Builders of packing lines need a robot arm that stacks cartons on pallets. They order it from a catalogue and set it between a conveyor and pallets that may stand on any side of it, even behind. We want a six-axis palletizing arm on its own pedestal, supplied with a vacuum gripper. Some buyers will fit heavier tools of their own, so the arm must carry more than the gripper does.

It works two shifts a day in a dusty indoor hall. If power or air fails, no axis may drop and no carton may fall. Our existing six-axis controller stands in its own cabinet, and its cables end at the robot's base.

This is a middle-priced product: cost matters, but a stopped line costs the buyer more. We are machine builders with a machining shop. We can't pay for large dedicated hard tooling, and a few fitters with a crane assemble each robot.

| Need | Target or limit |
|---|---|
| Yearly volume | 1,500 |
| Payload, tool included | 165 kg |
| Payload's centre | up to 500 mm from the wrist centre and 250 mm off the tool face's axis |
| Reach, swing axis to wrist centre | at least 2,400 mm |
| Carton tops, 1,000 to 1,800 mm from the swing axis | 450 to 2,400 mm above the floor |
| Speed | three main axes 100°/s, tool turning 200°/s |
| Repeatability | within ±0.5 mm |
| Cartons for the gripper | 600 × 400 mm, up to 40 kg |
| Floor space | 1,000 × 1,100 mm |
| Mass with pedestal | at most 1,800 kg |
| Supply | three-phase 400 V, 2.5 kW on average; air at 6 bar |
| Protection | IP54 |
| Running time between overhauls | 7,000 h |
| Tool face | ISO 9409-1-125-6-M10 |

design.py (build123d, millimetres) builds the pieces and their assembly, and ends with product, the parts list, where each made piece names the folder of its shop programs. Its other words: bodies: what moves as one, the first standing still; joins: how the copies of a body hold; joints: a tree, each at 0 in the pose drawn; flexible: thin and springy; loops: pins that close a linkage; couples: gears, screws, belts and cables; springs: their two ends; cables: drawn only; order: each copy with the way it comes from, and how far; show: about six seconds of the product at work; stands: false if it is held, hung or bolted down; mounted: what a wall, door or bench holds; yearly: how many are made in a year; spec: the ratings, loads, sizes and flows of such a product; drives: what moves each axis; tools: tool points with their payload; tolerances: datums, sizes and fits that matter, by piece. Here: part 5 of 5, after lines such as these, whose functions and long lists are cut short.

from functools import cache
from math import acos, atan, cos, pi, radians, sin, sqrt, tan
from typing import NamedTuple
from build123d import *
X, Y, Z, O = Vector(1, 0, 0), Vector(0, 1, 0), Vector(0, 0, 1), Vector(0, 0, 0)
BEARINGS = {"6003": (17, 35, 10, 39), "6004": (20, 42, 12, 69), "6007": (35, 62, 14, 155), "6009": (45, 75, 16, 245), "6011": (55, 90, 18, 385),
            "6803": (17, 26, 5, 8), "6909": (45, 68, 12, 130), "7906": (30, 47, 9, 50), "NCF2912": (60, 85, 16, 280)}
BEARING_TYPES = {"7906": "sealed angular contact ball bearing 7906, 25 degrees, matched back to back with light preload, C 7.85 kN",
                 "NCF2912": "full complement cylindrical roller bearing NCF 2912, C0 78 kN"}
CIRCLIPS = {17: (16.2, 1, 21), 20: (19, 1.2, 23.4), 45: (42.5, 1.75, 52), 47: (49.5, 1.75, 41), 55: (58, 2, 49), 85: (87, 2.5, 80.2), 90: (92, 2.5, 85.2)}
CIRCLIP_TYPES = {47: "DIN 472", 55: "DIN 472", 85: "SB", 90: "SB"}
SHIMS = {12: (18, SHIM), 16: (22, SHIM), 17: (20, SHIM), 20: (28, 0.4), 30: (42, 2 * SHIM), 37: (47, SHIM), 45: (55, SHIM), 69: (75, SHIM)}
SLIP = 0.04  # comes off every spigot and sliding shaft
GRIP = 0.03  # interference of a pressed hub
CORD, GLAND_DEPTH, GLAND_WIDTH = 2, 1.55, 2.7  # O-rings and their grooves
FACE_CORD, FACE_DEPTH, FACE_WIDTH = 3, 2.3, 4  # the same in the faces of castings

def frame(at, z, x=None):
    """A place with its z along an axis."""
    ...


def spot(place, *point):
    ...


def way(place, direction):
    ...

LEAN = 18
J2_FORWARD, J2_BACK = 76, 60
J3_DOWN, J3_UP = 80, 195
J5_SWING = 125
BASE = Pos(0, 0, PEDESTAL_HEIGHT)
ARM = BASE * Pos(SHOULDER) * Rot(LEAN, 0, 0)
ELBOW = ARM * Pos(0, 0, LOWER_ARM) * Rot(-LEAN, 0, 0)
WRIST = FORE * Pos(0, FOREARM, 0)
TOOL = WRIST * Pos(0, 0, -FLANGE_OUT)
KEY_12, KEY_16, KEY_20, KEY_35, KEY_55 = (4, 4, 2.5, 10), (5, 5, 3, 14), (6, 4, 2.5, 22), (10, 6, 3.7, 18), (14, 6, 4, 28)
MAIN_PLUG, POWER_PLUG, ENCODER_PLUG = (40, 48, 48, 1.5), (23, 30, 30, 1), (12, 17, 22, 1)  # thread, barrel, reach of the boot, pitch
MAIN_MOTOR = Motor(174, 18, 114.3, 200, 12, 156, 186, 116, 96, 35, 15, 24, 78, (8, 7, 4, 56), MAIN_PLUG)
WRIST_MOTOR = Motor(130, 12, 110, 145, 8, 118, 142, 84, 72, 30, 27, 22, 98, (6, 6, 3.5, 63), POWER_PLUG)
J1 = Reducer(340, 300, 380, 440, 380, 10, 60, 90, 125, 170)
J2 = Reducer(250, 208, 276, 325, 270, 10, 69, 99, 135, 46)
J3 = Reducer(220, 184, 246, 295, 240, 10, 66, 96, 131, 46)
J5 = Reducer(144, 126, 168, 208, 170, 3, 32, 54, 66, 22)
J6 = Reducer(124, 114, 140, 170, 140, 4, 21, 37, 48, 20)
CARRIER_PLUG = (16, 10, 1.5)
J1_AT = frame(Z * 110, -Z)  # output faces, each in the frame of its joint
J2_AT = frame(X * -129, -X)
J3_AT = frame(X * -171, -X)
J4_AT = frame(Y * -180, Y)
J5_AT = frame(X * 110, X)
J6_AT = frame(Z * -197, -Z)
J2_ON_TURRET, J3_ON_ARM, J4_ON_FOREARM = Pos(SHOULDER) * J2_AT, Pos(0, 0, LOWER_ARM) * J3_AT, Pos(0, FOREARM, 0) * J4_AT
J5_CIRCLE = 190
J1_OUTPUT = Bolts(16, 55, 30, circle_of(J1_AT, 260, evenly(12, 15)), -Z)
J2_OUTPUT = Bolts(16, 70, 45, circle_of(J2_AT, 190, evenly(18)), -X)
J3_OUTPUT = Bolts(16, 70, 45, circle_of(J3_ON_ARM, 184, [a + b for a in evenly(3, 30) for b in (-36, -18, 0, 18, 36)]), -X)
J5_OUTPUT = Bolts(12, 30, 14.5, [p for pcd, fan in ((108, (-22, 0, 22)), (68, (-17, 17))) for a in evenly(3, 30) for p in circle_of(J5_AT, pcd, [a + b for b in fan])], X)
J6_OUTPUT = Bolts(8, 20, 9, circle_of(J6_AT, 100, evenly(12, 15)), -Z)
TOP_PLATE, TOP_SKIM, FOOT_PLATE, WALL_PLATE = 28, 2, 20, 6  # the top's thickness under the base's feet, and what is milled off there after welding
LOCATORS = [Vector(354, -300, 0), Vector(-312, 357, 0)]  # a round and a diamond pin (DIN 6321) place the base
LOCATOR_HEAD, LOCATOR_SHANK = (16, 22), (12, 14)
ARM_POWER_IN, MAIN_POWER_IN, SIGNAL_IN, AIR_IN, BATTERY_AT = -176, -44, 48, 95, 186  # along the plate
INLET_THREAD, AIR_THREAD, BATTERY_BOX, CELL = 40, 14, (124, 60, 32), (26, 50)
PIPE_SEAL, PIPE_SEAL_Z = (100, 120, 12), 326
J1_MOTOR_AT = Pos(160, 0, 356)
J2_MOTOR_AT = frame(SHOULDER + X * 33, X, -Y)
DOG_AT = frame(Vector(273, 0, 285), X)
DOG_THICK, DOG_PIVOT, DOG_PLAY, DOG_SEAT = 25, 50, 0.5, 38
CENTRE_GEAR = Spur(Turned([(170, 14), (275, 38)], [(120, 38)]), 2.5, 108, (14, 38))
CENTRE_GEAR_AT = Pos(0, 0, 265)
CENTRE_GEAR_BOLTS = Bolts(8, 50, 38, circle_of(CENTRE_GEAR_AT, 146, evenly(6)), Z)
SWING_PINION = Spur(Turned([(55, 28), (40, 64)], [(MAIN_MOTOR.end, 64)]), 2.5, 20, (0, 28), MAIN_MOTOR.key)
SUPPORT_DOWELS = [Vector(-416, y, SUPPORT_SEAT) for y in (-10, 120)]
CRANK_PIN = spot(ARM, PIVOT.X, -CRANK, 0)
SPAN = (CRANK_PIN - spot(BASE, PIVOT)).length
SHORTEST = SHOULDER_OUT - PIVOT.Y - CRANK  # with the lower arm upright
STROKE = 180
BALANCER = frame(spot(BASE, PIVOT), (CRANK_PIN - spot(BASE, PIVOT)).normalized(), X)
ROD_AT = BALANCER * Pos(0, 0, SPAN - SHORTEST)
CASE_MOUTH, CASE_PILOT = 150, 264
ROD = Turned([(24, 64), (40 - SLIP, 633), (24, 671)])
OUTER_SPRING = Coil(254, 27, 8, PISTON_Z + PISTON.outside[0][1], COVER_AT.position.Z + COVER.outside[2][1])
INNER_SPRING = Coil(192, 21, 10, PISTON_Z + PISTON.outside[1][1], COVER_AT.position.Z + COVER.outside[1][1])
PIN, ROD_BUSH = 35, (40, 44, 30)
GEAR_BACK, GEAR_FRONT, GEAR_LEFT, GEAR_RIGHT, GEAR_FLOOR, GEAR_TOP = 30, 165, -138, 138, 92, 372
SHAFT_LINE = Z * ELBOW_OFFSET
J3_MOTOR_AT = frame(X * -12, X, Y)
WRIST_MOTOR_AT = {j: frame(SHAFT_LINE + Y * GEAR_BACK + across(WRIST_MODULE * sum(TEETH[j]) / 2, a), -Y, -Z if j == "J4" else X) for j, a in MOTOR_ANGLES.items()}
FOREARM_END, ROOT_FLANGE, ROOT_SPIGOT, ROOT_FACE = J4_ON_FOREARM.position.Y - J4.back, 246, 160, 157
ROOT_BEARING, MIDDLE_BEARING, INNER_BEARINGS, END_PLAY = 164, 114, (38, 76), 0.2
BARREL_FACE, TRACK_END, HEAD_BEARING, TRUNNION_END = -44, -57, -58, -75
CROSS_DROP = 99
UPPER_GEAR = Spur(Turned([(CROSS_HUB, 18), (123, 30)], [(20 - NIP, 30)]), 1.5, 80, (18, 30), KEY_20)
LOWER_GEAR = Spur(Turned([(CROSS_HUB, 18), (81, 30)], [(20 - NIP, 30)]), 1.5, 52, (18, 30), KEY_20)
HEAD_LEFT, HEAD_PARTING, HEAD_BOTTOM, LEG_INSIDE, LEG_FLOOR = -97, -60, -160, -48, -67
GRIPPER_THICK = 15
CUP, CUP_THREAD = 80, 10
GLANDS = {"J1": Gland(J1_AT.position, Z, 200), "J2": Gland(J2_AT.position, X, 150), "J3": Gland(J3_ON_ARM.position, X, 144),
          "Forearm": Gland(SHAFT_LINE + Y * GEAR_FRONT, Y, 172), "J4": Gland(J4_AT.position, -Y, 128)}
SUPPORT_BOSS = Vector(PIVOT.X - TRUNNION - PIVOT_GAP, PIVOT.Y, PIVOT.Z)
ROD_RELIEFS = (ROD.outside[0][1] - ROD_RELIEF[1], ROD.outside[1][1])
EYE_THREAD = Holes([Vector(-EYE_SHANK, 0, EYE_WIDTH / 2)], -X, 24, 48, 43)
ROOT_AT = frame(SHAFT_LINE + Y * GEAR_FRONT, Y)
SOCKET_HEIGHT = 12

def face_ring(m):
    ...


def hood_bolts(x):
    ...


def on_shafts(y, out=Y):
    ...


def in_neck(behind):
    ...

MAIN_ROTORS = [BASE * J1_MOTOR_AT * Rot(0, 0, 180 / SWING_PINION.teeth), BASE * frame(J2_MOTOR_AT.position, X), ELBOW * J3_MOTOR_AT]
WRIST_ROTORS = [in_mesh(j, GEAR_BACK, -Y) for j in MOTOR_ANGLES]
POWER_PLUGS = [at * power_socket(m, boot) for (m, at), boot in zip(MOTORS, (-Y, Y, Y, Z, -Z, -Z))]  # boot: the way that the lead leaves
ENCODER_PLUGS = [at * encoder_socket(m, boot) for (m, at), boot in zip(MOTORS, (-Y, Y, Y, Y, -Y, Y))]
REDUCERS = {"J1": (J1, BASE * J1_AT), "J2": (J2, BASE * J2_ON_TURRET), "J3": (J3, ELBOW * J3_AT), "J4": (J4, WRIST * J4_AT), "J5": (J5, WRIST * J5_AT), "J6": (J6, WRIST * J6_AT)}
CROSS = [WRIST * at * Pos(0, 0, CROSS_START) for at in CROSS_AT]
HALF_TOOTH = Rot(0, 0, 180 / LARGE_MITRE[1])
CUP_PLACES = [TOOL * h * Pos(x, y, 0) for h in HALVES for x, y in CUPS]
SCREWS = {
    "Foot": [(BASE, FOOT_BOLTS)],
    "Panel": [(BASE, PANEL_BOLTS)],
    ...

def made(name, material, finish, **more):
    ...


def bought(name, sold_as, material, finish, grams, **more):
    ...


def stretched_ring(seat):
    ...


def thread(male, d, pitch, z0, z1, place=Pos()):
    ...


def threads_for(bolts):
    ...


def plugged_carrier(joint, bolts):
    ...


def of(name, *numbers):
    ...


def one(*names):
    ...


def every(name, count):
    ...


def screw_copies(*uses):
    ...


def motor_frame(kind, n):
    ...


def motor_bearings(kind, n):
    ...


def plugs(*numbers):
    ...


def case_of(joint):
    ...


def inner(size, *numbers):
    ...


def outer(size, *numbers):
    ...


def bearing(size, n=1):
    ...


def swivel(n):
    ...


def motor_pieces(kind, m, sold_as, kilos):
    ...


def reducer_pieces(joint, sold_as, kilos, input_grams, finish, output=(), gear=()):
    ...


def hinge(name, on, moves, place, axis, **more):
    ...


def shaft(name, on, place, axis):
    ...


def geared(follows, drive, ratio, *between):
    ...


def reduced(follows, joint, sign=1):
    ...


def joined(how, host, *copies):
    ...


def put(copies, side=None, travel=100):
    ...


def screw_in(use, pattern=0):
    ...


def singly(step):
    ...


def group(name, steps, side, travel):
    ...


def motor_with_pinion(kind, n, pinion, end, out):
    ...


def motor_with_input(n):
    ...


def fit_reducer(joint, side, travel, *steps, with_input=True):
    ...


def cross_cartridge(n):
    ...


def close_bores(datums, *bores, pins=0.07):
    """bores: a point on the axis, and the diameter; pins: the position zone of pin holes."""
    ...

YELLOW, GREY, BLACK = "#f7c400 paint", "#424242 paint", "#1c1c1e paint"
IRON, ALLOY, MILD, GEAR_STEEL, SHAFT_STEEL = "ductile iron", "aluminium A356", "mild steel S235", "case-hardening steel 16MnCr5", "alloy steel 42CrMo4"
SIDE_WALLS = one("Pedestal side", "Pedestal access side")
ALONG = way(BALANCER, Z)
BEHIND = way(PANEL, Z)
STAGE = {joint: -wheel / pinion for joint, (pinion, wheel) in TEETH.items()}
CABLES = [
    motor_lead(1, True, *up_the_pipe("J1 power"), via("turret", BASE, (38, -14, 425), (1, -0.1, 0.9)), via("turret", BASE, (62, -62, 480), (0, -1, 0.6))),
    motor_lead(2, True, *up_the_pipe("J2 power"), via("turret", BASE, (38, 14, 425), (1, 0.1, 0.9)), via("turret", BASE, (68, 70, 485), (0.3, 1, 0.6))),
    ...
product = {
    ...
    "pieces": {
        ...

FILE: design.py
        **made("Balancer support", IRON, YELLOW), **made("Balancer case", IRON, YELLOW), **made("Balancer cover", IRON, YELLOW), **made("Balancer piston", "cast iron", "steel"),
        **made("Balancer rod", SHAFT_STEEL, "chrome", threads=[thread(True, 24, 3, 0, ROD_RELIEFS[0]), thread(True, 24, 3, ROD_RELIEFS[1] + 7, ROD.outside[-1][1])]),
        **made("Rod eye", "structural steel S355", YELLOW, threads=[thread(False, 24, 3, 0, -EYE_THREAD.tap, frame(EYE_THREAD.at[0], -X))]),
        **made("Outer spring", "spring steel", BLACK), **made("Inner spring", "spring steel", BLACK),
        **made("Pivot pin", SHAFT_STEEL, "blackened steel"), **made("Eye pin", SHAFT_STEEL, "blackened steel"),
        **made("Lower arm", IRON, YELLOW), **made("Shoulder cap", ALLOY, YELLOW), **made("Harness cover", "steel DC01", YELLOW), **made("Elbow housing", IRON, YELLOW),
        **made("Arm harness bracket", MILD, YELLOW), **made("Elbow harness bracket", MILD, YELLOW),
        **made("End pinion", GEAR_STEEL, "steel"), **made("Middle pinion", GEAR_STEEL, "steel"), **made("Rear pinion", GEAR_STEEL, "steel"), **made("Wheel spacer", "steel C45", "steel"),
        **made("J4 wheel", GEAR_STEEL, "steel"), **made("J5 wheel", GEAR_STEEL, "steel"), **made("J6 wheel", GEAR_STEEL, "steel"),
        **made("J4 shaft", SHAFT_STEEL, "steel"), **made("J5 shaft", SHAFT_STEEL, "steel"), **made("J6 shaft", SHAFT_STEEL, "steel"),
        **made("Forearm", ALLOY, YELLOW), **made("Wrist body", IRON, YELLOW), **made("Wrist head", IRON, YELLOW),
        **made("Side plate", "structural steel S355", YELLOW), **made("Gear cover", ALLOY, YELLOW), **made("Cover gasket", "card", "#4a5a48 paper"),
        **made("Cross shaft", SHAFT_STEEL, "steel"), **made("Cross spacer", "steel C45", "steel"),
        **made("Upper gear", GEAR_STEEL, "steel"), **made("Lower gear", GEAR_STEEL, "steel"), **made("J5 spacer", "steel C45", "steel"), **made("J6 spacer", "steel C45", "steel"),
        **made("Tool flange", SHAFT_STEEL, "blackened steel"), **made("Gripper plate", "aluminium 6061-T6", "#34383c paint"), **made("Centring ring", "steel C45", "blackened steel"),
        **motor_pieces("Main", MAIN_MOTOR, "AC servo motor 400 V 7 kW, 30 N m, 90 N m peak, 4000 rpm, flange 174, with brake 35 N m, thermistor and absolute encoder", 26),
        **motor_pieces("Wrist", WRIST_MOTOR, "AC servo motor 400 V 3 kW, 10 N m, 32 N m peak, 4000 rpm, flange 130, with brake 12 N m, thermistor and absolute encoder", 11),
        **reducer_pieces("J1", "hollow cycloidal reducer size 320C, 3136 N m", 80, 12500, BLACK, threads_for(J1_OUTPUT.seen_from(J1_AT)), threads_for(CENTRE_GEAR_BOLTS.seen_from(J1_AT))),
        **reducer_pieces("J2", "cycloidal reducer size 500N, 4900 N m", 57, 1200, BLACK, threads_for(J2_OUTPUT.seen_from(J2_AT))),
        **reducer_pieces("J3", "cycloidal reducer size 380N, 3724 N m", 44, 1100, BLACK, threads_for(J3_OUTPUT.seen_from(J3_ON_ARM))),
        **reducer_pieces("J4", "hollow cycloidal wrist reducer 221 mm, 980 N m running, 2450 N m starting", 16, 950, BLACK),
        **reducer_pieces("J5", "cycloidal reducer size 100N, 1000 N m running, 2500 N m starting", 13, 200, YELLOW, plugged_carrier("J5", J5_OUTPUT.seen_from(J5_AT))),
        **reducer_pieces("J6", "cycloidal wrist reducer 170 mm, 490 N m running, 1225 N m starting", 7.4, 170, BLACK, plugged_carrier("J6", J6_OUTPUT.seen_from(J6_AT))),
        **bought("J5 mitre pinion", "hardened mitre gear, module 2, 32 teeth, hollow shank 45", "steel", "steel", 1050),
        **bought("J5 mitre gear", "hardened mitre gear, module 2, 32 teeth, keyed bore 16", "steel", "steel", 270),
        **bought("J6 mitre pinion", "hardened mitre gear, module 2, 20 teeth, shank 17", "steel", "steel", 190),
        **bought("J6 mitre gear", "hardened mitre gear, module 2, 20 teeth, keyed bore 12", "steel", "steel", 65),
        **{f"Bearing {size} {ring} ring": {"bought": BEARING_TYPES.get(size, f"ball bearing {size}-2RS") + f", {b[0]} x {b[1]} x {b[2]}",
                                           "material": "steel", "finish": "steel", "grams": round(share * b[3])}
           for size, b in BEARINGS.items() for ring, share in (("inner", 0.3), ("outer", 0.7))},
        **{f"Circlip {seat}": {"bought": f"circlip {CIRCLIP_TYPES.get(seat, 'DIN 471')} {seat} x {t}", "material": "spring steel", "finish": "blackened steel", "flexible": True}
           for seat, (_, t, _) in CIRCLIPS.items()},
        **{f"Shim {bore}": {"bought": f"shim ring pack {bore} x {outside} x {t}, leaves of 0.1, 0.15 and 0.5", "material": "steel", "finish": "steel"} for bore, (outside, t) in SHIMS.items()},
        **{f"Key {k[0]}": {"bought": f"parallel key DIN6885 A {k[0]} x {k[1]} x {k[3]}", "material": "steel", "finish": "steel"} for k in (KEY_12, KEY_16, KEY_20, KEY_35, KEY_55)},
        **{f"{use} screw": {"bought": f"ISO4762 M{patterns[0][1].size}x{patterns[0][1].length}", "finish": "blackened steel"} for use, patterns in SCREWS.items()},
        **{f"{joint} O-ring": stretched_ring(unit.spigot) for joint, (unit, _) in REDUCERS.items()},
        **{f"{kind} motor O-ring": {"bought": f"ORING {face_ring(m)}x{CORD}"} for kind, m in (("Main", MAIN_MOTOR), ("Wrist", WRIST_MOTOR))},
        **bought("Main power plug", "keyed angled motor plug M40, 6 poles, 630 V 70 A", "zinc", "#26282a paint", 380, threads=[thread(False, MAIN_PLUG[0], MAIN_PLUG[3], 0, SOCKET_HEIGHT + 1)]),
        **bought("Power plug", "keyed angled motor plug M23, 6 poles, 630 V 30 A", "zinc", "#26282a paint", 120, threads=[thread(False, POWER_PLUG[0], POWER_PLUG[3], 0, SOCKET_HEIGHT + 1)]),
        **bought("Encoder plug", "keyed angled encoder plug M12, 8 poles", "zinc", "#26282a paint", 30, threads=[thread(False, ENCODER_PLUG[0], 1, 0, SOCKET_HEIGHT + 1)]),
        **bought("Pinion washer", "shaft end washer 8.4 x 32 x 2.5", "steel", "steel", 15),
        **bought("Pipe seal", "radial lip seal for a 100 shaft in a 120 bore, 12 wide, NBR", "rubber NBR", "black rubber", 70),
        **bought("J4 input seal", "radial lip seal for a 70 shaft in a 90 bore, 10 wide, NBR", "rubber NBR", "black rubber", 42),
        **bought("J5 shaft seal", "radial lip seal for a 35 shaft in a 47 bore, 7 wide, NBR", "rubber NBR", "black rubber", 10),
        **bought("Head seal", "radial lip seal for a 68 shaft in an 80 bore, 8 wide, NBR", "rubber NBR", "black rubber", 22),
        "Forearm washer": {"bought": "ISO7089 M10", "finish": "blackened steel"},
        **{f"Spherical bearing {ring} ring": {"bought": "spherical plain bearing GE 35 UK-2RS, 35 x 55 x 25, PTFE lined and sealed, C 210 kN", "material": "steel", "finish": "steel", "grams": grams}
           for ring, grams in (("inner", 100), ("outer", 120))},
        **bought("Rod bush", "wrapped composite bush 40 x 44 x 30", "bronze", "bronze", 59),
        **bought("Piston nut", "all-metal lock nut M24, class 10", "steel", "zinc steel", 110, threads=[thread(False, 24, 3, 0, 21.5)]),
        **bought("Stop buffer", "polyurethane buffer sleeve 40 x 54 x 45, 90 Shore A", "TPU", "#f7c400 rubber", 58),
        **bought("Elbow stop buffer", "polyurethane buffer sleeve 30 x 42 x 40, 90 Shore A", "TPU", "#f7c400 rubber", 34),
        **bought("Round locating pin", "locating pin DIN 6321 B 16 x 22", "steel", "steel", 46),
        **bought("Diamond locating pin", "locating pin DIN 6321 C 16 x 22", "steel", "steel", 42),
        "Dowel": {"bought": "ISO2338 10x20"},
        **bought("Side plate dowel", "hardened dowel pin ISO 8734 12 m6 x 28", "hardened steel", "steel", 25),
        **bought("Grease nipple", "grease nipple M6, DIN 71412 A", "steel", "zinc steel", 3, threads=[thread(True, 6, 1, 0, -5)]),
        **bought("Grease plug", "hexagon screw plug M6 with captive sealing ring", "steel", "zinc steel", 4, threads=[thread(True, 6, 1, 0, -6)]),
        **{f"{name} face O-ring": {"bought": f"ORING {gland.bore}x{FACE_CORD}"} for name, gland in GLANDS.items()},
        **bought("Flush plug", "socket screw plug M8, 10 long, pre-coated with thread sealant", "steel", "blackened steel", 3, threads=[thread(True, 8, 1.25, 0, -10)]),
        **bought("Carrier plug", "socket screw plug DIN 906 M16x1.5, 10 long, pre-coated with thread sealant", "steel", "blackened steel", 11,
                 threads=[thread(True, CARRIER_PLUG[0], CARRIER_PLUG[2], 0, -CARRIER_PLUG[1])]),
        "Pipe O-ring": stretched_ring(PIPE_SEAL[0]),
        **bought("Earth terminal", "protective earth stud M8 with toothed collar, washers and nut", "brass", "brass", 28, threads=[thread(True, 8, 1.25, 0, -12)]),
        **bought("Strain relief clamp", "split strain relief cable clamp for seven leads", "PA6", "black plastic", 150),
        **bought("Blanking plug", "blanking plug for an 8 mm push-in port", "PA6", "black plastic", 2),
        **bought("Main power socket", "coded heavy-duty panel connector 16 B, 690 V, 6 contacts of 70 A, 4 of 10 A and leading earth", "aluminium", "aluminium", 330),
        **bought("Arm power socket", "coded heavy-duty panel connector 24 B, 690 V, 3 contacts of 70 A, 9 of 40 A, 8 of 10 A and leading earth", "aluminium", "aluminium", 430),
        **bought("Base socket", "keyed circular panel connector M40, 40 signal contacts, 60 V 5 A", "aluminium", "aluminium", 140, threads=[thread(True, INLET_THREAD, 1.5, 0, -16)]),
        **bought("Arm power hood", "rear hood 24 B with flange gasket and one gland, IP65", "aluminium", "aluminium", 230, threads=threads_for(hood_bolts(ARM_POWER_IN))),
        **bought("Main power hood", "rear hood 16 B with flange gasket and two glands, IP65", "aluminium", "aluminium", 190, threads=threads_for(hood_bolts(MAIN_POWER_IN))),
        **bought("Signal hood", "rear hood M40 with sealing ring and four-hole gland, IP67", "aluminium", "aluminium", 70, threads=[thread(False, INLET_THREAD, 1.5, -5, -15)]),
        **bought("Socket nut", "lock nut M40x1.5", "brass", "nickel", 24, threads=[thread(False, INLET_THREAD, 1.5, 0, 5)]),
        **bought("Air inlet", "push-in bulkhead union 8 mm, M14x1", "brass", "nickel", 25, threads=[thread(True, AIR_THREAD, 1, 0, -16)]),
        **bought("Air inlet nut", "lock nut M14x1", "brass", "nickel", 6, threads=[thread(False, AIR_THREAD, 1, 0, 5)]),
        **bought("Battery box", "encoder backup battery box with four 1.5 V C cells", "ABS", "black plastic", 110),
        **bought("Backup cell", "encoder backup battery box with four 1.5 V C cells", "steel", "steel", 66),
        **bought("Elbow connector box", "harness connector box, with 76 A terminals and cable glands for four motors and encoders", "aluminium", YELLOW, 900),
        **bought("Cable clamp", "split block clamp for cables of 26, 12 and 8", "PA6", "black plastic", 45),
        **bought("Elbow cable clamp", "tall split block clamp for cables of 26, 12 and 8", "PA6", "black plastic", 115),
        **bought("Transit clamp", "split round cable transit 112 with pressure plates, grips and seals seven leads, IP66", "rubber NBR", "black rubber", 480),
        **bought("Hose clamp", "split block clamp for a hose of 8", "PA6", "black plastic", 10),
        **bought("Harness grommet", "split multi-cable grommet 70, for 26 and 12", "rubber NBR", "black rubber", 58),
        **bought("Vacuum ejector", "multi-stage vacuum ejector with six ports, normally open supply valve, non-return valve, blow-off valve and vacuum switch, 6 bar, at most 120 l/min, 24 V", "aluminium", "#2a2e32 paint", 420),
        **bought("Hose fitting", "push-in fitting 6 mm, M10 with sealing ring", "brass", "#2f7fd0 plastic", 12, threads=[thread(True, CUP_THREAD, 1.5, 0, -6)]),
        **bought("Suction cup", "vacuum bellows suction cup 80 mm with flow-stop valve, M10 male with sealing ring", "aluminium", "#2f7fd0 rubber", 90, threads=[thread(True, CUP_THREAD, 1.5, 0, -7)]),
    },
    "bodies": {
        "base": one("Pedestal foot", "Base", "J1 face O-ring", "Pipe O-ring"),
        "turret": one("Turret", "Dog sleeve", "Dog screw", "Balancer support", "Pipe seal", "Stop buffer", "Cable clamp") + ["Stop pin-2"] + case_of("J1") + case_of("J2") + motor_frame("Main", 1) + motor_frame("Main", 2)
        + plugs(1, 2) + of("Main motor O-ring", 1, 2) + every("Main motor bearing", 4) + every("Pivot pin", 2) + every("Dowel", 2) + every("Grease nipple", 2) + every("Grease plug", 2) + every("Clamp screw", 2)
        + one("Transit clamp") + every("Spherical bearing inner ring", 2) + screw_copies("J1 case", "J2 case", "J1 motor", "J2 motor", "Support", "Pivot pin"),
        "lower arm": one("Lower arm", "Shoulder cap", "Harness cover", "Harness grommet", "Eye pin", "J2 reducer carrier", "J3 reducer carrier") + of("Cable clamp", 2, 3, 4) + of("Clamp screw", 3, 4, 5, 6, 7, 8)
        + ["Arm harness bracket-1", "Spherical bearing inner ring-3"] + screw_copies("Arm bracket")
        + ["Grease nipple-3", "J2 face O-ring-1", "J3 face O-ring-1"] + of("Flush plug", 10, 11) + screw_copies("J2 output", "J3 output", "Eye pin", "Cap", "Harness cover"),
        "forearm": one("Elbow housing", "Forearm", "Elbow connector box", "Forearm face O-ring", "Circlip 90", "Shim 30", "J4 input seal") + of("Grease plug", 3, 4) + case_of("J3") + case_of("J4") + motor_frame("Main", 3) + motor_bearings("Main", 3)
        + plugs(3, 4, 5, 6) + of("Main motor O-ring", 3) + every("Wrist motor O-ring", 3) + every("Hose clamp", 2) + every("Hose clamp screw", 2)
        + [c for n in (1, 2, 3) for c in motor_frame("Wrist", n)] + of("Wrist motor bearing", 1, 2, 4) + outer("6004") + outer("6011") + one("Elbow stop pin", "Elbow stop buffer")
        + one("Elbow harness bracket", "Elbow cable clamp") + screw_copies("Elbow clamp")
        + of("Grease nipple", 4, 5) + of("Flush plug", 5, 6, 7, 8, 9, 12, 13, 14, 15) + every("Forearm washer", 12) + screw_copies("J3 case", "J4 case", "J3 motor", "Wrist motor", "Connector box", "Forearm"),
        "wrist": one("Wrist body", "J4 reducer carrier", "J4 face O-ring", "Circlip 47") + case_of("J5") + outer("6009") + outer("6909") + outer("7906", 1, 2) + inner("NCF2912") + of("Grease plug", 5, 6)
        + one("Shim 37") + every("Shim 69", 2) + screw_copies("J4 output", "J5 case"),
        "head": one("Wrist head", "Side plate", "Gear cover", "Cover gasket", "J5 reducer carrier") + every("Flush plug", 4) + case_of("J6") + outer("7906", 3, 4) + outer("NCF2912") + ["Circlip 47-2", "Shim 37-2"]
        + one("Head seal", "Circlip 85", "Carrier plug") + every("Side plate dowel", 2)
        + ["Hose clamp-3", "Hose clamp screw-3"] + screw_copies("J5 output", "J6 case", "Side plate", "Gear cover"),
        "flange": one("Tool flange", "J6 reducer carrier", "Gripper plate", "Centring ring", "Blanking plug") + ["Dowel-3", "Carrier plug-2"] + every("Vacuum ejector", 2) + every("Hose fitting", 12) + every("Suction cup", 12)
        + ["Hose clamp-4", "Hose clamp screw-4"] + screw_copies("J6 output", "Gripper", "Thread-locked ejector"),
        "balancer": one("Balancer case", "Balancer cover", "Outer spring", "Inner spring") + every("Spherical bearing outer ring", 2) + every("Rod bush", 2) + screw_copies("Balancer cover"),
        "balancer rod": one("Balancer rod", "Balancer piston", "Piston nut", "Rod eye", "Circlip 55") + ["Spherical bearing outer ring-3"],
        "stop dog": ["Stop dog-1"],
        "J1 input": one("J1 reducer input", "Centre gear") + screw_copies("Centre gear"),
        "J1 rotor": one("Main motor rotor", "Swing pinion", "Pinion washer", "Thread-locked pinion screw"),
        "J2 rotor": ["Main motor rotor-2", "J2 reducer input-1", "Thread-locked draw screw-1"],
        "J3 rotor": ["Main motor rotor-3", "J3 reducer input-1", "Thread-locked draw screw-2"],
        "J4 shaft": one("J4 shaft", "J4 wheel", "J4 reducer input", "J5 shaft seal") + every("Key 14", 2) + inner("6011") + outer("6007"),
        "J4 rotor": ["Wrist motor rotor-1", "End pinion-1", "Pinion washer-2", "Thread-locked pinion screw-2"],
        "J5 input": one("J5 reducer input", "J5 mitre gear", "Shim 16", "Key 5"),
        "J5 shaft": one("J5 shaft", "J5 wheel", "J5 mitre pinion", "J5 spacer", "Wheel spacer", "Circlip 45", "Shim 45", "Key 10")
        + outer("6004", 2) + inner("6007") + inner("6009") + inner("6909") + outer("6003") + outer("6803"),
        "J5 rotor with J4": ["Wrist motor bearing-3"],
        "J5 rotor": ["Wrist motor rotor-2", "Middle pinion-1", "Pinion washer-3", "Thread-locked pinion screw-3"],
        "J6 input": ["J6 reducer input-1", "J6 mitre gear-3", "Shim 12-3", "Key 4-3"],
        "lower cross shaft": ["Cross shaft-2", "Cross spacer-2", "Lower gear-1", "J6 mitre gear-2", "Key 4-2", "Key 6-2", "Circlip 20-2", "Shim 12-2", "Shim 20-2"] + inner("7906", 3, 4),
        "upper cross shaft with J5": ["Cross spacer-1"],
        "upper cross shaft": one("Cross shaft", "Upper gear", "J6 mitre gear", "Key 4", "Key 6", "Circlip 20", "Shim 12", "Shim 20") + inner("7906", 1, 2),
        "J6 shaft with J5": ["J6 spacer-1"],
        "J6 shaft": one("J6 shaft", "J6 wheel", "J6 mitre pinion", "Circlip 17") + ["Key 6-3"] + inner("6004", 1, 2) + inner("6003") + inner("6803") + every("Shim 17", 2),
        "J6 rotor with J4": ["Wrist motor bearing-5"],
        "J6 rotor with J5": ["Wrist motor bearing-6"],
        "J6 rotor": ["Wrist motor rotor-3", "Rear pinion-1", "Pinion washer-4", "Thread-locked pinion screw-4"],
    },
    "joins": [
        *[j for plate in one("Pedestal foot", "Pedestal top") for j in joined("weld", plate, *SIDE_WALLS, *every("Pedestal end", 2))],  # MAG
        *[j for side in SIDE_WALLS for j in joined("weld", side, *every("Pedestal end", 2))],
        *joined("press", "Pedestal top-1", "Round locating pin-1", "Diamond locating pin-1"), *joined("press", "Base-1", "Stop pin-1"),
        *joined("press", "Stop pin-2", "Turret-1", "Stop buffer-1"), *joined("press", "Elbow stop pin-1", "Elbow housing-1", "Elbow stop buffer-1"),
        *joined("press", "Turret-1", "Pipe seal-1", "Transit clamp-1", *every("Dowel", 2)), *joined("press", "Lower arm-1", "Harness grommet-1"),
        *joined("press", "Balancer case-1", *every("Spherical bearing outer ring", 2)), *joined("press", "Rod eye-1", "Spherical bearing outer ring-3"),
        *joined("press", "Balancer cover-1", *every("Rod bush", 2)),
        *joined("press", "Forearm-1", "J4 input seal-1"), *joined("press", "J4 reducer input-1", "J5 shaft seal-1"),
        *joined("press", "J4 shaft-1", "J4 wheel-1", *inner("6011")), *joined("press", "J5 shaft-1", "J5 wheel-1", *inner("6007")),
        *joined("press", "J6 shaft-1", "J6 wheel-1", *inner("6004", 1, 2)),
        *joined("press", "J5 mitre pinion-1", *inner("6009"), *inner("6909")), *joined("press", "J6 mitre pinion-1", *inner("6003"), *inner("6803")),
        *joined("press", "Wrist head-1", *outer("NCF2912"), "Head seal-1", *every("Side plate dowel", 2)),
        *joined("press", "Cross shaft-1", *inner("7906", 1, 2), "J6 mitre gear-1", "Upper gear-1"), *joined("press", "Cross shaft-2", *inner("7906", 3, 4), "J6 mitre gear-2", "Lower gear-1"),
        *joined("press", "J5 reducer input-1", "J5 mitre gear-1"), *joined("press", "J6 reducer input-1", "J6 mitre gear-3"), *joined("press", "Tool flange-1", "Dowel-3"),
        *joined("press", "Vacuum ejector-2", "Blanking plug-1"),  # the port's collet grips it
    ],
    "joints": [
        hinge("J1", "base", "turret", BASE * J1_AT, Z, range=[-180, 180]),
        hinge("J2", "turret", "lower arm", ARM, X, range=[-J2_FORWARD - LEAN, J2_BACK - LEAN]),
        hinge("J3", "lower arm", "forearm", ELBOW, X, range=[LEAN - J3_DOWN, LEAN + J3_UP]),
        hinge("J4", "forearm", "wrist", WRIST * J4_AT, Y, range=[-360, 360]),
        hinge("J5", "wrist", "head", WRIST, X, range=[90 - J5_SWING, 90 + J5_SWING]),
        hinge("J6", "head", "flange", WRIST * J6_AT, -Z, range=[-360, 360]),
        hinge("balancer", "turret", "balancer", BALANCER, X, range=[-12, 32]),
        {"name": "balancer rod", "type": "slide", "on": "balancer", "moves": "balancer rod", "at": spot(BALANCER, 0, 0, CASE_MOUTH), "axis": ALONG,
         "range": [SHORTEST - SPAN - 1, SHORTEST - SPAN + STROKE]},
        hinge("stop dog", "turret", "stop dog", BASE * DOG_AT * Pos(0, 0, DOG_THICK / 2), X, slack=True),
        shaft("J1 input", "turret", BASE * CENTRE_GEAR_AT, Z), shaft("J1 rotor", "turret", MAIN_ROTORS[0], Z),
        shaft("J2 rotor", "turret", MAIN_ROTORS[1], X), shaft("J3 rotor", "forearm", MAIN_ROTORS[2], X),
        shaft("J4 shaft", "forearm", on_shafts(ROOT_BEARING), Y), shaft("J4 rotor", "forearm", WRIST_ROTORS[0], Y),
        shaft("J5 input", "wrist", WRIST * J5_AT, X), shaft("J5 shaft", "wrist", in_neck(78), Y),
        shaft("J5 rotor with J4", "forearm", WRIST_ROTORS[1], Y), shaft("J5 rotor", "J5 rotor with J4", WRIST_ROTORS[1], Y),
        shaft("J6 input", "head", WRIST * J6_AT, -Z), shaft("lower cross shaft", "head", CROSS[1], X),
        shaft("upper cross shaft with J5", "wrist", CROSS[0], X), shaft("upper cross shaft", "upper cross shaft with J5", CROSS[0], X),
        shaft("J6 shaft with J5", "wrist", in_neck(45), Y), shaft("J6 shaft", "J6 shaft with J5", in_neck(45), Y),
        shaft("J6 rotor with J4", "forearm", WRIST_ROTORS[2], Y), shaft("J6 rotor with J5", "J6 rotor with J4", WRIST_ROTORS[2], Y), shaft("J6 rotor", "J6 rotor with J5", WRIST_ROTORS[2], Y),
    ],
    "loops": [{"between": ["balancer rod", "lower arm"], "at": CRANK_PIN, "axis": X}],
    "couples": [
        reduced("J1 input", "J1", -1), geared("J1 rotor", "J1 input", -CENTRE_GEAR.teeth / SWING_PINION.teeth, "Swing pinion-1", "Centre gear-1"),
        reduced("J2 rotor", "J2"), reduced("J3 rotor", "J3", -1),
        reduced("J4 shaft", "J4"), geared("J4 rotor", "J4 shaft", STAGE["J4"], "End pinion-1", "J4 wheel-1"),
        reduced("J5 input", "J5"), geared("J5 shaft", "J5 input", 1, "J5 mitre pinion-1", "J5 mitre gear-1"),
        geared("J5 rotor with J4", "J4", STAGE["J5"], "Middle pinion-1", "J5 wheel-1"), geared("J5 rotor", "J5 shaft", STAGE["J5"], "Middle pinion-1", "J5 wheel-1"),
        reduced("J6 input", "J6"), geared("lower cross shaft", "J6 input", 1, "J6 mitre gear-2", "J6 mitre gear-3"),
        geared("upper cross shaft with J5", "J5", 1, "Upper gear-1", "Lower gear-1"),
        geared("upper cross shaft", "lower cross shaft", -LOWER_GEAR.teeth / UPPER_GEAR.teeth, "Upper gear-1", "Lower gear-1"),
        geared("J6 shaft with J5", "upper cross shaft with J5", -1, "J6 mitre pinion-1", "J6 mitre gear-1"), geared("J6 shaft", "upper cross shaft", -1, "J6 mitre pinion-1", "J6 mitre gear-1"),
        *[geared(share, drive, STAGE["J6"], "Rear pinion-1", "J6 wheel-1") for share, drive in (("J6 rotor with J4", "J4"), ("J6 rotor with J5", "J6 shaft with J5"), ("J6 rotor", "J6 shaft"))],
    ],
    # Compression springs, 95 N/mm together: 644 and 628 free, 150 shorter with the lower arm upright (14 kN) and 329 shorter at full lean (31 kN)
    "springs": [{"copy": c, "from": ["balancer rod", spot(ROD_AT, 0, 0, size.foot)], "to": ["balancer", spot(BALANCER, 0, 0, size.head)]}
                for c, size in zip(one("Outer spring", "Inner spring"), (OUTER_SPRING, INNER_SPRING))],
    # With the wrist's rated moment, J2 holds 9200 N m at full reach, of which the balancer takes 5900 (on a lever of 188); the most left to the drive is 4400.
    "drives": [
        {"joint": "J1", "by": ["Main motor stator-1", "Main motor rotor-1"], "rated": 3136, "peak": 7840, "speed": 110, "brake": True},
        {"joint": "J2", "by": ["Main motor stator-2", "Main motor rotor-2"], "rated": 4900, "peak": 12250, "speed": 110, "brake": True},
        {"joint": "J3", "by": ["Main motor stator-3", "Main motor rotor-3"], "rated": 3724, "peak": 9310, "speed": 110, "brake": True},
        {"joint": "J4", "by": ["Wrist motor stator-1", "Wrist motor rotor-1"], "rated": 921, "peak": 2300, "speed": 150, "brake": True},
        {"joint": "J5", "by": ["Wrist motor stator-2", "Wrist motor rotor-2"], "rated": 921, "peak": 2300, "speed": 150, "brake": True, "with": "J4"},
        {"joint": "J6", "by": ["Wrist motor stator-3", "Wrist motor rotor-3"], "rated": 461, "peak": 1150, "speed": 220, "brake": True, "with": "J5"},
    ],
    "tools": [{"on": "Tool flange-1", "at": TOOL.position, "payload_kg": 165}],
    # Supply; the controller has a cabinet of its own, whose cables end at the base:
    #   motor power  3 x 400 V from the six-axis amplifier; J1 to J3 18 A each (55 A peak), J4 to J6 7 A each (22 A peak); Main power socket for J1 and J2, Arm power socket for the rest
    #   brakes       90 V DC, 0.5 A each, from the stop unit, on two cores of each motor's power lead; the same sockets
    #   encoders     5 V, 0.3 A each, and serial data, with the winding's temperature, to the amplifier's feedback inputs; Base socket
    #   backup       6 V, under 1 mA, from the battery box to the Base socket and on in the encoder leads
    #   gripper      24 V, 0.4 A, from the controller's I/O to each ejector's supply and blow-off valve, and the vacuum switches back; Base socket, signal trunk and six-core tool lead
    #   air          6 bar, always on, by the air inlet to both ejectors. To grip, their supply valves are open, as they are without power; to let go, these shut
    #                and the blow-off valves open. If the air fails, their non-return valves keep the vacuum only briefly,
    #                so a 100 l receiver beside the cabinet, behind a non-return valve and a pressure switch, feeds them until the carton is down
    #   mains        a 15 kW battery backup beside the cabinet carries its 400 V supply through a power cut until the carton is down
    #   earth        a wire of its own to the earth terminal on the base, and a core of each power lead to that motor's housing
    # The cabinet's breaker and fuses guard each rail. J1 and J2 have leads of their own. J3 to J6 share two trunks as far as the elbow connector box.
    # The stop buttons and gate switches open the cabinet's contactors: motor and brake power drop, and the brakes close.
    "cables": CABLES,
    "order": [
        put("Pedestal foot-1"), put(SIDE_WALLS, Z), put("Pedestal end-1", Y), put("Pedestal end-2", -Y), put("Pedestal top-1", Z), put(one("Round locating pin", "Diamond locating pin"), Z),
        *group("swing unit", [
            put("Turret-1"), put("Transit clamp-1", -Z, 200), put("Pipe seal-1", -Z, 200),
            *fit_reducer("J1", -Z, 200, put("Centre gear-1", Z), screw_in("Centre gear")), screw_in("J1 case"),
            *group("base", [put("Base-1"), put("Stop pin-1", Z, 150), put("J1 face O-ring-1", Z), put("Grease plug-7", -Z),
                            put("Strain relief clamp-1", -Z), screw_in("Relief clamp")], -Z, 200), screw_in("J1 output"),
            *group("cable pipe", [put("Cable pipe-1"), put("Pipe O-ring-1", Z, 300)], -Z, 400), screw_in("Pipe")], Z, 200),
        screw_in("Foot"),
        put("Panel gasket-1", BEHIND),
        *group("connector plate", [
            put("Connector plate-1"), put(one("Arm power socket", "Main power socket", "Base socket", "Air inlet"), BEHIND), put(one("Socket nut", "Air inlet nut"), -BEHIND),
            put(one("Arm power hood", "Main power hood", "Signal hood"), -BEHIND), screw_in("Socket"), screw_in("Socket", 1),
            put(one("Battery box") + every("Backup cell", 4), BEHIND), screw_in("Battery")], BEHIND, 120), screw_in("Panel"), put("Earth terminal-1", Z),
        *motor_with_pinion("Main", 1, "Swing pinion-1", 0, Z), screw_in("J1 motor"),
        put(["Grease nipple-1", "Grease plug-1", "Cable clamp-1"] + every("Dowel", 2), Z), screw_in("Clamp"), put(["Grease nipple-2", "Grease plug-2"], X),
        put("Stop pin-2", -X), put("Stop buffer-1", -X), *group("stop dog", [put("Dog sleeve-1"), put("Stop dog-1", -X)], X, 100), screw_in("Dog"),

        *fit_reducer("J2", -X, 200, with_input=False), screw_in("J2 case"),
        *group("lower arm", [put("Lower arm-1"), put("J2 face O-ring-1", X), put(of("Flush plug", 10, 11), -X)], -X, 300), screw_in("J2 output"), put("Shoulder cap-1", -X), screw_in("Cap"),
        *motor_with_input(2), screw_in("J2 motor"),
        put("Balancer support-1", Z), screw_in("Support"),
        # The case is closed in a press, against 14 kN; then the eye is screwed home with thread lock.
        *group("balancer", [
            put("Balancer rod-1"), put("Balancer piston-1", -ALONG), put("Piston nut-1", -ALONG), put(one("Inner spring", "Outer spring"), ALONG, 700),
            *group("balancer cover", [put("Balancer cover-1"), put("Rod bush-1", -ALONG), put("Rod bush-2", ALONG)], ALONG, 300),
            *group("balancer case", [put("Balancer case-1"), put(swivel(1), X), put(swivel(2), -X)], -ALONG, 620), screw_in("Balancer cover"),
            *group("rod eye", [put("Rod eye-1"), put(swivel(3), X), put("Circlip 55-1", X)], ALONG, 100)], -ALONG, 600),
        put("Pivot pin-1", X, 130), screw_in("Pivot pin"), put("Pivot pin-2", -X, 130), screw_in("Pivot pin", 1), put("Eye pin-1", -X, 150), screw_in("Eye pin"),
        put("J3 face O-ring-1", X),
        *group("elbow", [put("Elbow housing-1"), *fit_reducer("J3", -X, 200, with_input=False), screw_in("J3 case"), put("Grease plug-3", X),
                         put(["Elbow stop pin-1", "Grease nipple-4", "Grease plug-4"], -X), put("Elbow stop buffer-1", -X)], X, 200),
        screw_in("J3 output"), put("Grease nipple-3", -X), *motor_with_input(3), screw_in("J3 motor"),
        put(one("Forearm face O-ring", "Shim 30"), Y, 150),
        # With the forearm on end, the three couplings are made one at a time: each tube hangs plumb, and is turned by its wheel until it goes home.
        *group("forearm", [
            put("Forearm-1"), put(of("Flush plug", 5, 6, 7, 8), -Y), put("Flush plug-9", Z), put("Grease nipple-5", -Z), put(of("Flush plug", 12, 13, 14, 15) + one("J4 input seal"), Y),
            *group("outer shaft", [put("J4 shaft-1"), put(bearing("6011"), -Y), put(every("Key 14", 2), X)], -Y, 1000),
            put("Circlip 90-1", -Y), put("J4 wheel-1", -Y),
            *group("wrist", [
                put("Wrist body-1"), put("Shim 69-1", -Y),
                *group("wrist pinions", [
                    put("J6 mitre pinion-1"), put("Shim 17-1", -Y), put(bearing("6003"), -Y), put("J6 spacer-1", -Y), put("J5 mitre pinion-1", -Y),
                    put(bearing("6803"), -Y, 130), put("Shim 17-2", -Y, 130), put("Circlip 17-1", -Y, 130),
                    put(bearing("6909"), -Y, 130), put("J5 spacer-1", -Y), put(bearing("6009"), -Y), put("Shim 45-1", -Y), put("Circlip 45-1", -Y)], -Y, 200), put("Shim 69-2", -Y),
                put("J4 face O-ring-1", -Y), *fit_reducer("J4", -Y, 100, put("J5 shaft seal-1", -Y)), screw_in("J4 output"), put("Grease plug-5", Z), put("Grease plug-6", -Z)], Y, 250),
            *singly(screw_in("J4 case")),
            *group("middle shaft", [put("J5 shaft-1"), put(bearing("6007"), -Y), put("Wheel spacer-1", -Y), put("Key 10-1", X), put("J5 wheel-1", -Y)], -Y, 1200),
            *group("inner shaft", [put("J6 shaft-1"), put(bearing("6004", 2), -Y), put("Key 6-3", X), put("J6 wheel-1", -Y), put(bearing("6004"), -Y)], -Y, 1200)],
            Y, 200),
        *singly(put(every("Forearm washer", 12) + screw_copies("Forearm"), Y)),
        *fit_reducer("J5", X, 100, put("Shim 16-1", -X), put("Key 5-1", way(J5_AT * HALF_TOOTH, X), 30), put("J5 mitre gear-1", -X), put("Carrier plug-1", X)), screw_in("J5 case"),
        *cross_cartridge(1),
        *group("head", [
            put("Wrist head-1"), put("Head seal-1", -X), put(bearing("NCF2912"), -X), put("Circlip 85-1", -X), put(every("Side plate dowel", 2), X),
            put(of("Flush plug", 1, 3), Y), put(of("Flush plug", 2, 4), -Y), *cross_cartridge(2),
            *fit_reducer("J6", -Z, 100, put("Shim 12-3", Z), put("Key 4-3", X, 30), put("J6 mitre gear-3", Z), put("Carrier plug-2", -Z)), screw_in("J6 case"),
            put("Tool flange-1", -Z), screw_in("J6 output"), put("Dowel-3", -Z)], -X, 250),
        put("Side plate-1", X), screw_in("J5 output"), screw_in("Side plate"),
        put("Upper gear-1", -X), put("Lower gear-1", -X), put(every("Shim 20", 2), -X), put(every("Circlip 20", 2), -X),
        put("Cover gasket-1", -X), put("Gear cover-1", -X), screw_in("Gear cover"),
        *motor_with_pinion("Wrist", 1, "End pinion-1", 1, -Y), *motor_with_pinion("Wrist", 2, "Middle pinion-1", 2, -Y), *motor_with_pinion("Wrist", 3, "Rear pinion-1", 3, -Y),
        screw_in("Wrist motor"), put("Elbow harness bracket-1", X), put("Elbow connector box-1", X), screw_in("Connector box"), put("Elbow cable clamp-1", Z), screw_in("Elbow clamp"),
        put(of("Cable clamp", 2, 3) + one("Harness cover"), -X), screw_in("Clamp", 1), screw_in("Clamp", 2), screw_in("Harness cover"),
        put("Harness grommet-1", X), put("Arm harness bracket-1", X), screw_in("Arm bracket"), put("Cable clamp-4", way(ARM, Z)), screw_in("Clamp", 3),
        put(every("Hose clamp", 2), -Z), put("Hose clamp-3", X), *[screw_in("Hose clamp", k) for k in range(3)],
        *[put(plug, way(at, Z), 14) for plug, at in zip(plugs(1, 2, 3, 4, 5, 6), POWER_PLUGS + ENCODER_PLUGS)],
        *group("gripper", [put("Gripper plate-1"), put(every("Suction cup", 12), -Z), put(every("Hose fitting", 12) + every("Vacuum ejector", 2) + ["Centring ring-1", "Hose clamp-4"], Z),
                           screw_in("Thread-locked ejector"), screw_in("Hose clamp", 3), put("Blanking plug-1", Y, 25)], -Z, 150),
        screw_in("Gripper"), put("Pedestal hatch-1", X), screw_in("Hatch"),
    ],
    "show": [
        {"move": {"J1": 70, "J2": -18, "J3": 8, "J5": 10, "J6": 70}, "seconds": 1.3},
        {"move": {"J2": -48, "J3": -2, "J5": 50}, "seconds": 0.9},
        {"move": {"J2": -15, "J3": 15, "J5": 0}, "seconds": 0.9},
        {"move": {"J1": -35, "J2": -42, "J3": 30, "J5": 12, "J6": -125}, "seconds": 1.4},
        {"move": {"J1": -15, "J2": 28, "J3": -10, "J4": 90, "J5": 50, "J6": -60}, "seconds": 1.2},
        {"move": {"J1": 0, "J2": 0, "J3": 0, "J4": 0, "J5": 0, "J6": 0}, "seconds": 1},
    ],
    "tolerances": {
        "Pedestal top": close_bores([LOCATORS[0] + (20, 0, TOP_PLATE)], *[(p + Z * (TOP_PLATE - 5), LOCATOR_SHANK[0]) for p in LOCATORS], pins=0.1),
        "Base": close_bores([LOCATORS[0] + X * 20], *[(p + Z * 5, LOCATOR_HEAD[0]) for p in LOCATORS], pins=0.1),
        "Turret": close_bores([spot(J1_AT, J1.flange / 2, 0, -J1.back)], (spot(J1_AT, 0, 0, -J1.length), J1.spigot), (spot(J2_ON_TURRET, 0, 0, -J2.back - 10), J2.spigot),
                              *[(p - Z * 5, 10) for p in SUPPORT_DOWELS], *[(spot(at, 0, 0, -3), MAIN_MOTOR.pilot) for at in (J1_MOTOR_AT, J2_MOTOR_AT)]),
        "Balancer support": close_bores([sum(SUPPORT_DOWELS, O) / 2], (SUPPORT_BOSS - X * 10, PIN)),
        "Elbow housing": close_bores([spot(J3_AT, J3.flange / 2 - 2, 0, -J3.back)], (spot(J3_AT, 0, 0, -J3.back - 10), J3.spigot), (spot(ROOT_AT, 0, 0, -5), ROOT_SPIGOT),
                                     (SHAFT_LINE + Y * (INNER_BEARINGS[0] + 5), 42), (spot(J3_MOTOR_AT, 0, 0, -3), MAIN_MOTOR.pilot),
                                     *[(spot(at, 0, 0, -3), WRIST_MOTOR.pilot) for at in WRIST_MOTOR_AT.values()]),
        "Wrist body": close_bores([spot(J5_AT, J5_CIRCLE / 2, 0, -J5.back)], (spot(J5_AT, 0, 0, -J5.back - 5), J5.spigot), (X * -45, 47), (Y * -78, 68), (Y * -160, 75)),
        "Wrist head": close_bores([Vector(HEAD_LEFT, 58, -110)], (X * (HEAD_BEARING - 8), 85 - GRIP), (Vector(-45, 0, -CROSS_DROP), 47), (spot(J6_AT, 0, 0, -J6.back - 5), J6.spigot)),
        **{piece: {"general": "ISO 2768-fH"} for piece in ("J4 wheel", "J5 wheel", "J6 wheel", "Wheel spacer", "J5 spacer", "J6 spacer", "Cross shaft", "Upper gear", "Lower gear")},
        "together": [["Wrist head", "Side plate"]],
        "Forearm": {"general": "ISO 2768-mK", "datums": [Vector(ROOT_SPIGOT / 2 + 15, GEAR_FRONT, 0)],
                    "features": [{"at": Y * (ROOT_FACE + 4), "d": ROOT_SPIGOT - SLIP, "size": "h7"}, {"at": Y * (ROOT_BEARING + 9), "d": 90, "size": "H7", "position": 0.1}]},
    },
    "stands": False,
    "mounted": ["Pedestal foot-1"],
    "spec": {
        "grams": 1550000,
        "volts": 400, "watts": 2500, "ip": 54,
        # One of twelve like ways, from a cup through the plate to its hose; it is 0.6 bar under the room's pressure
        "flows": [{"of": "air", "bar": 0.6, "in": spot(CUP_PLACES[0], 0, 0, -GRIPPER_THICK - 12), "out": spot(CUP_PLACES[0], 0, 0, 14), "bore": 4}],
    },
}
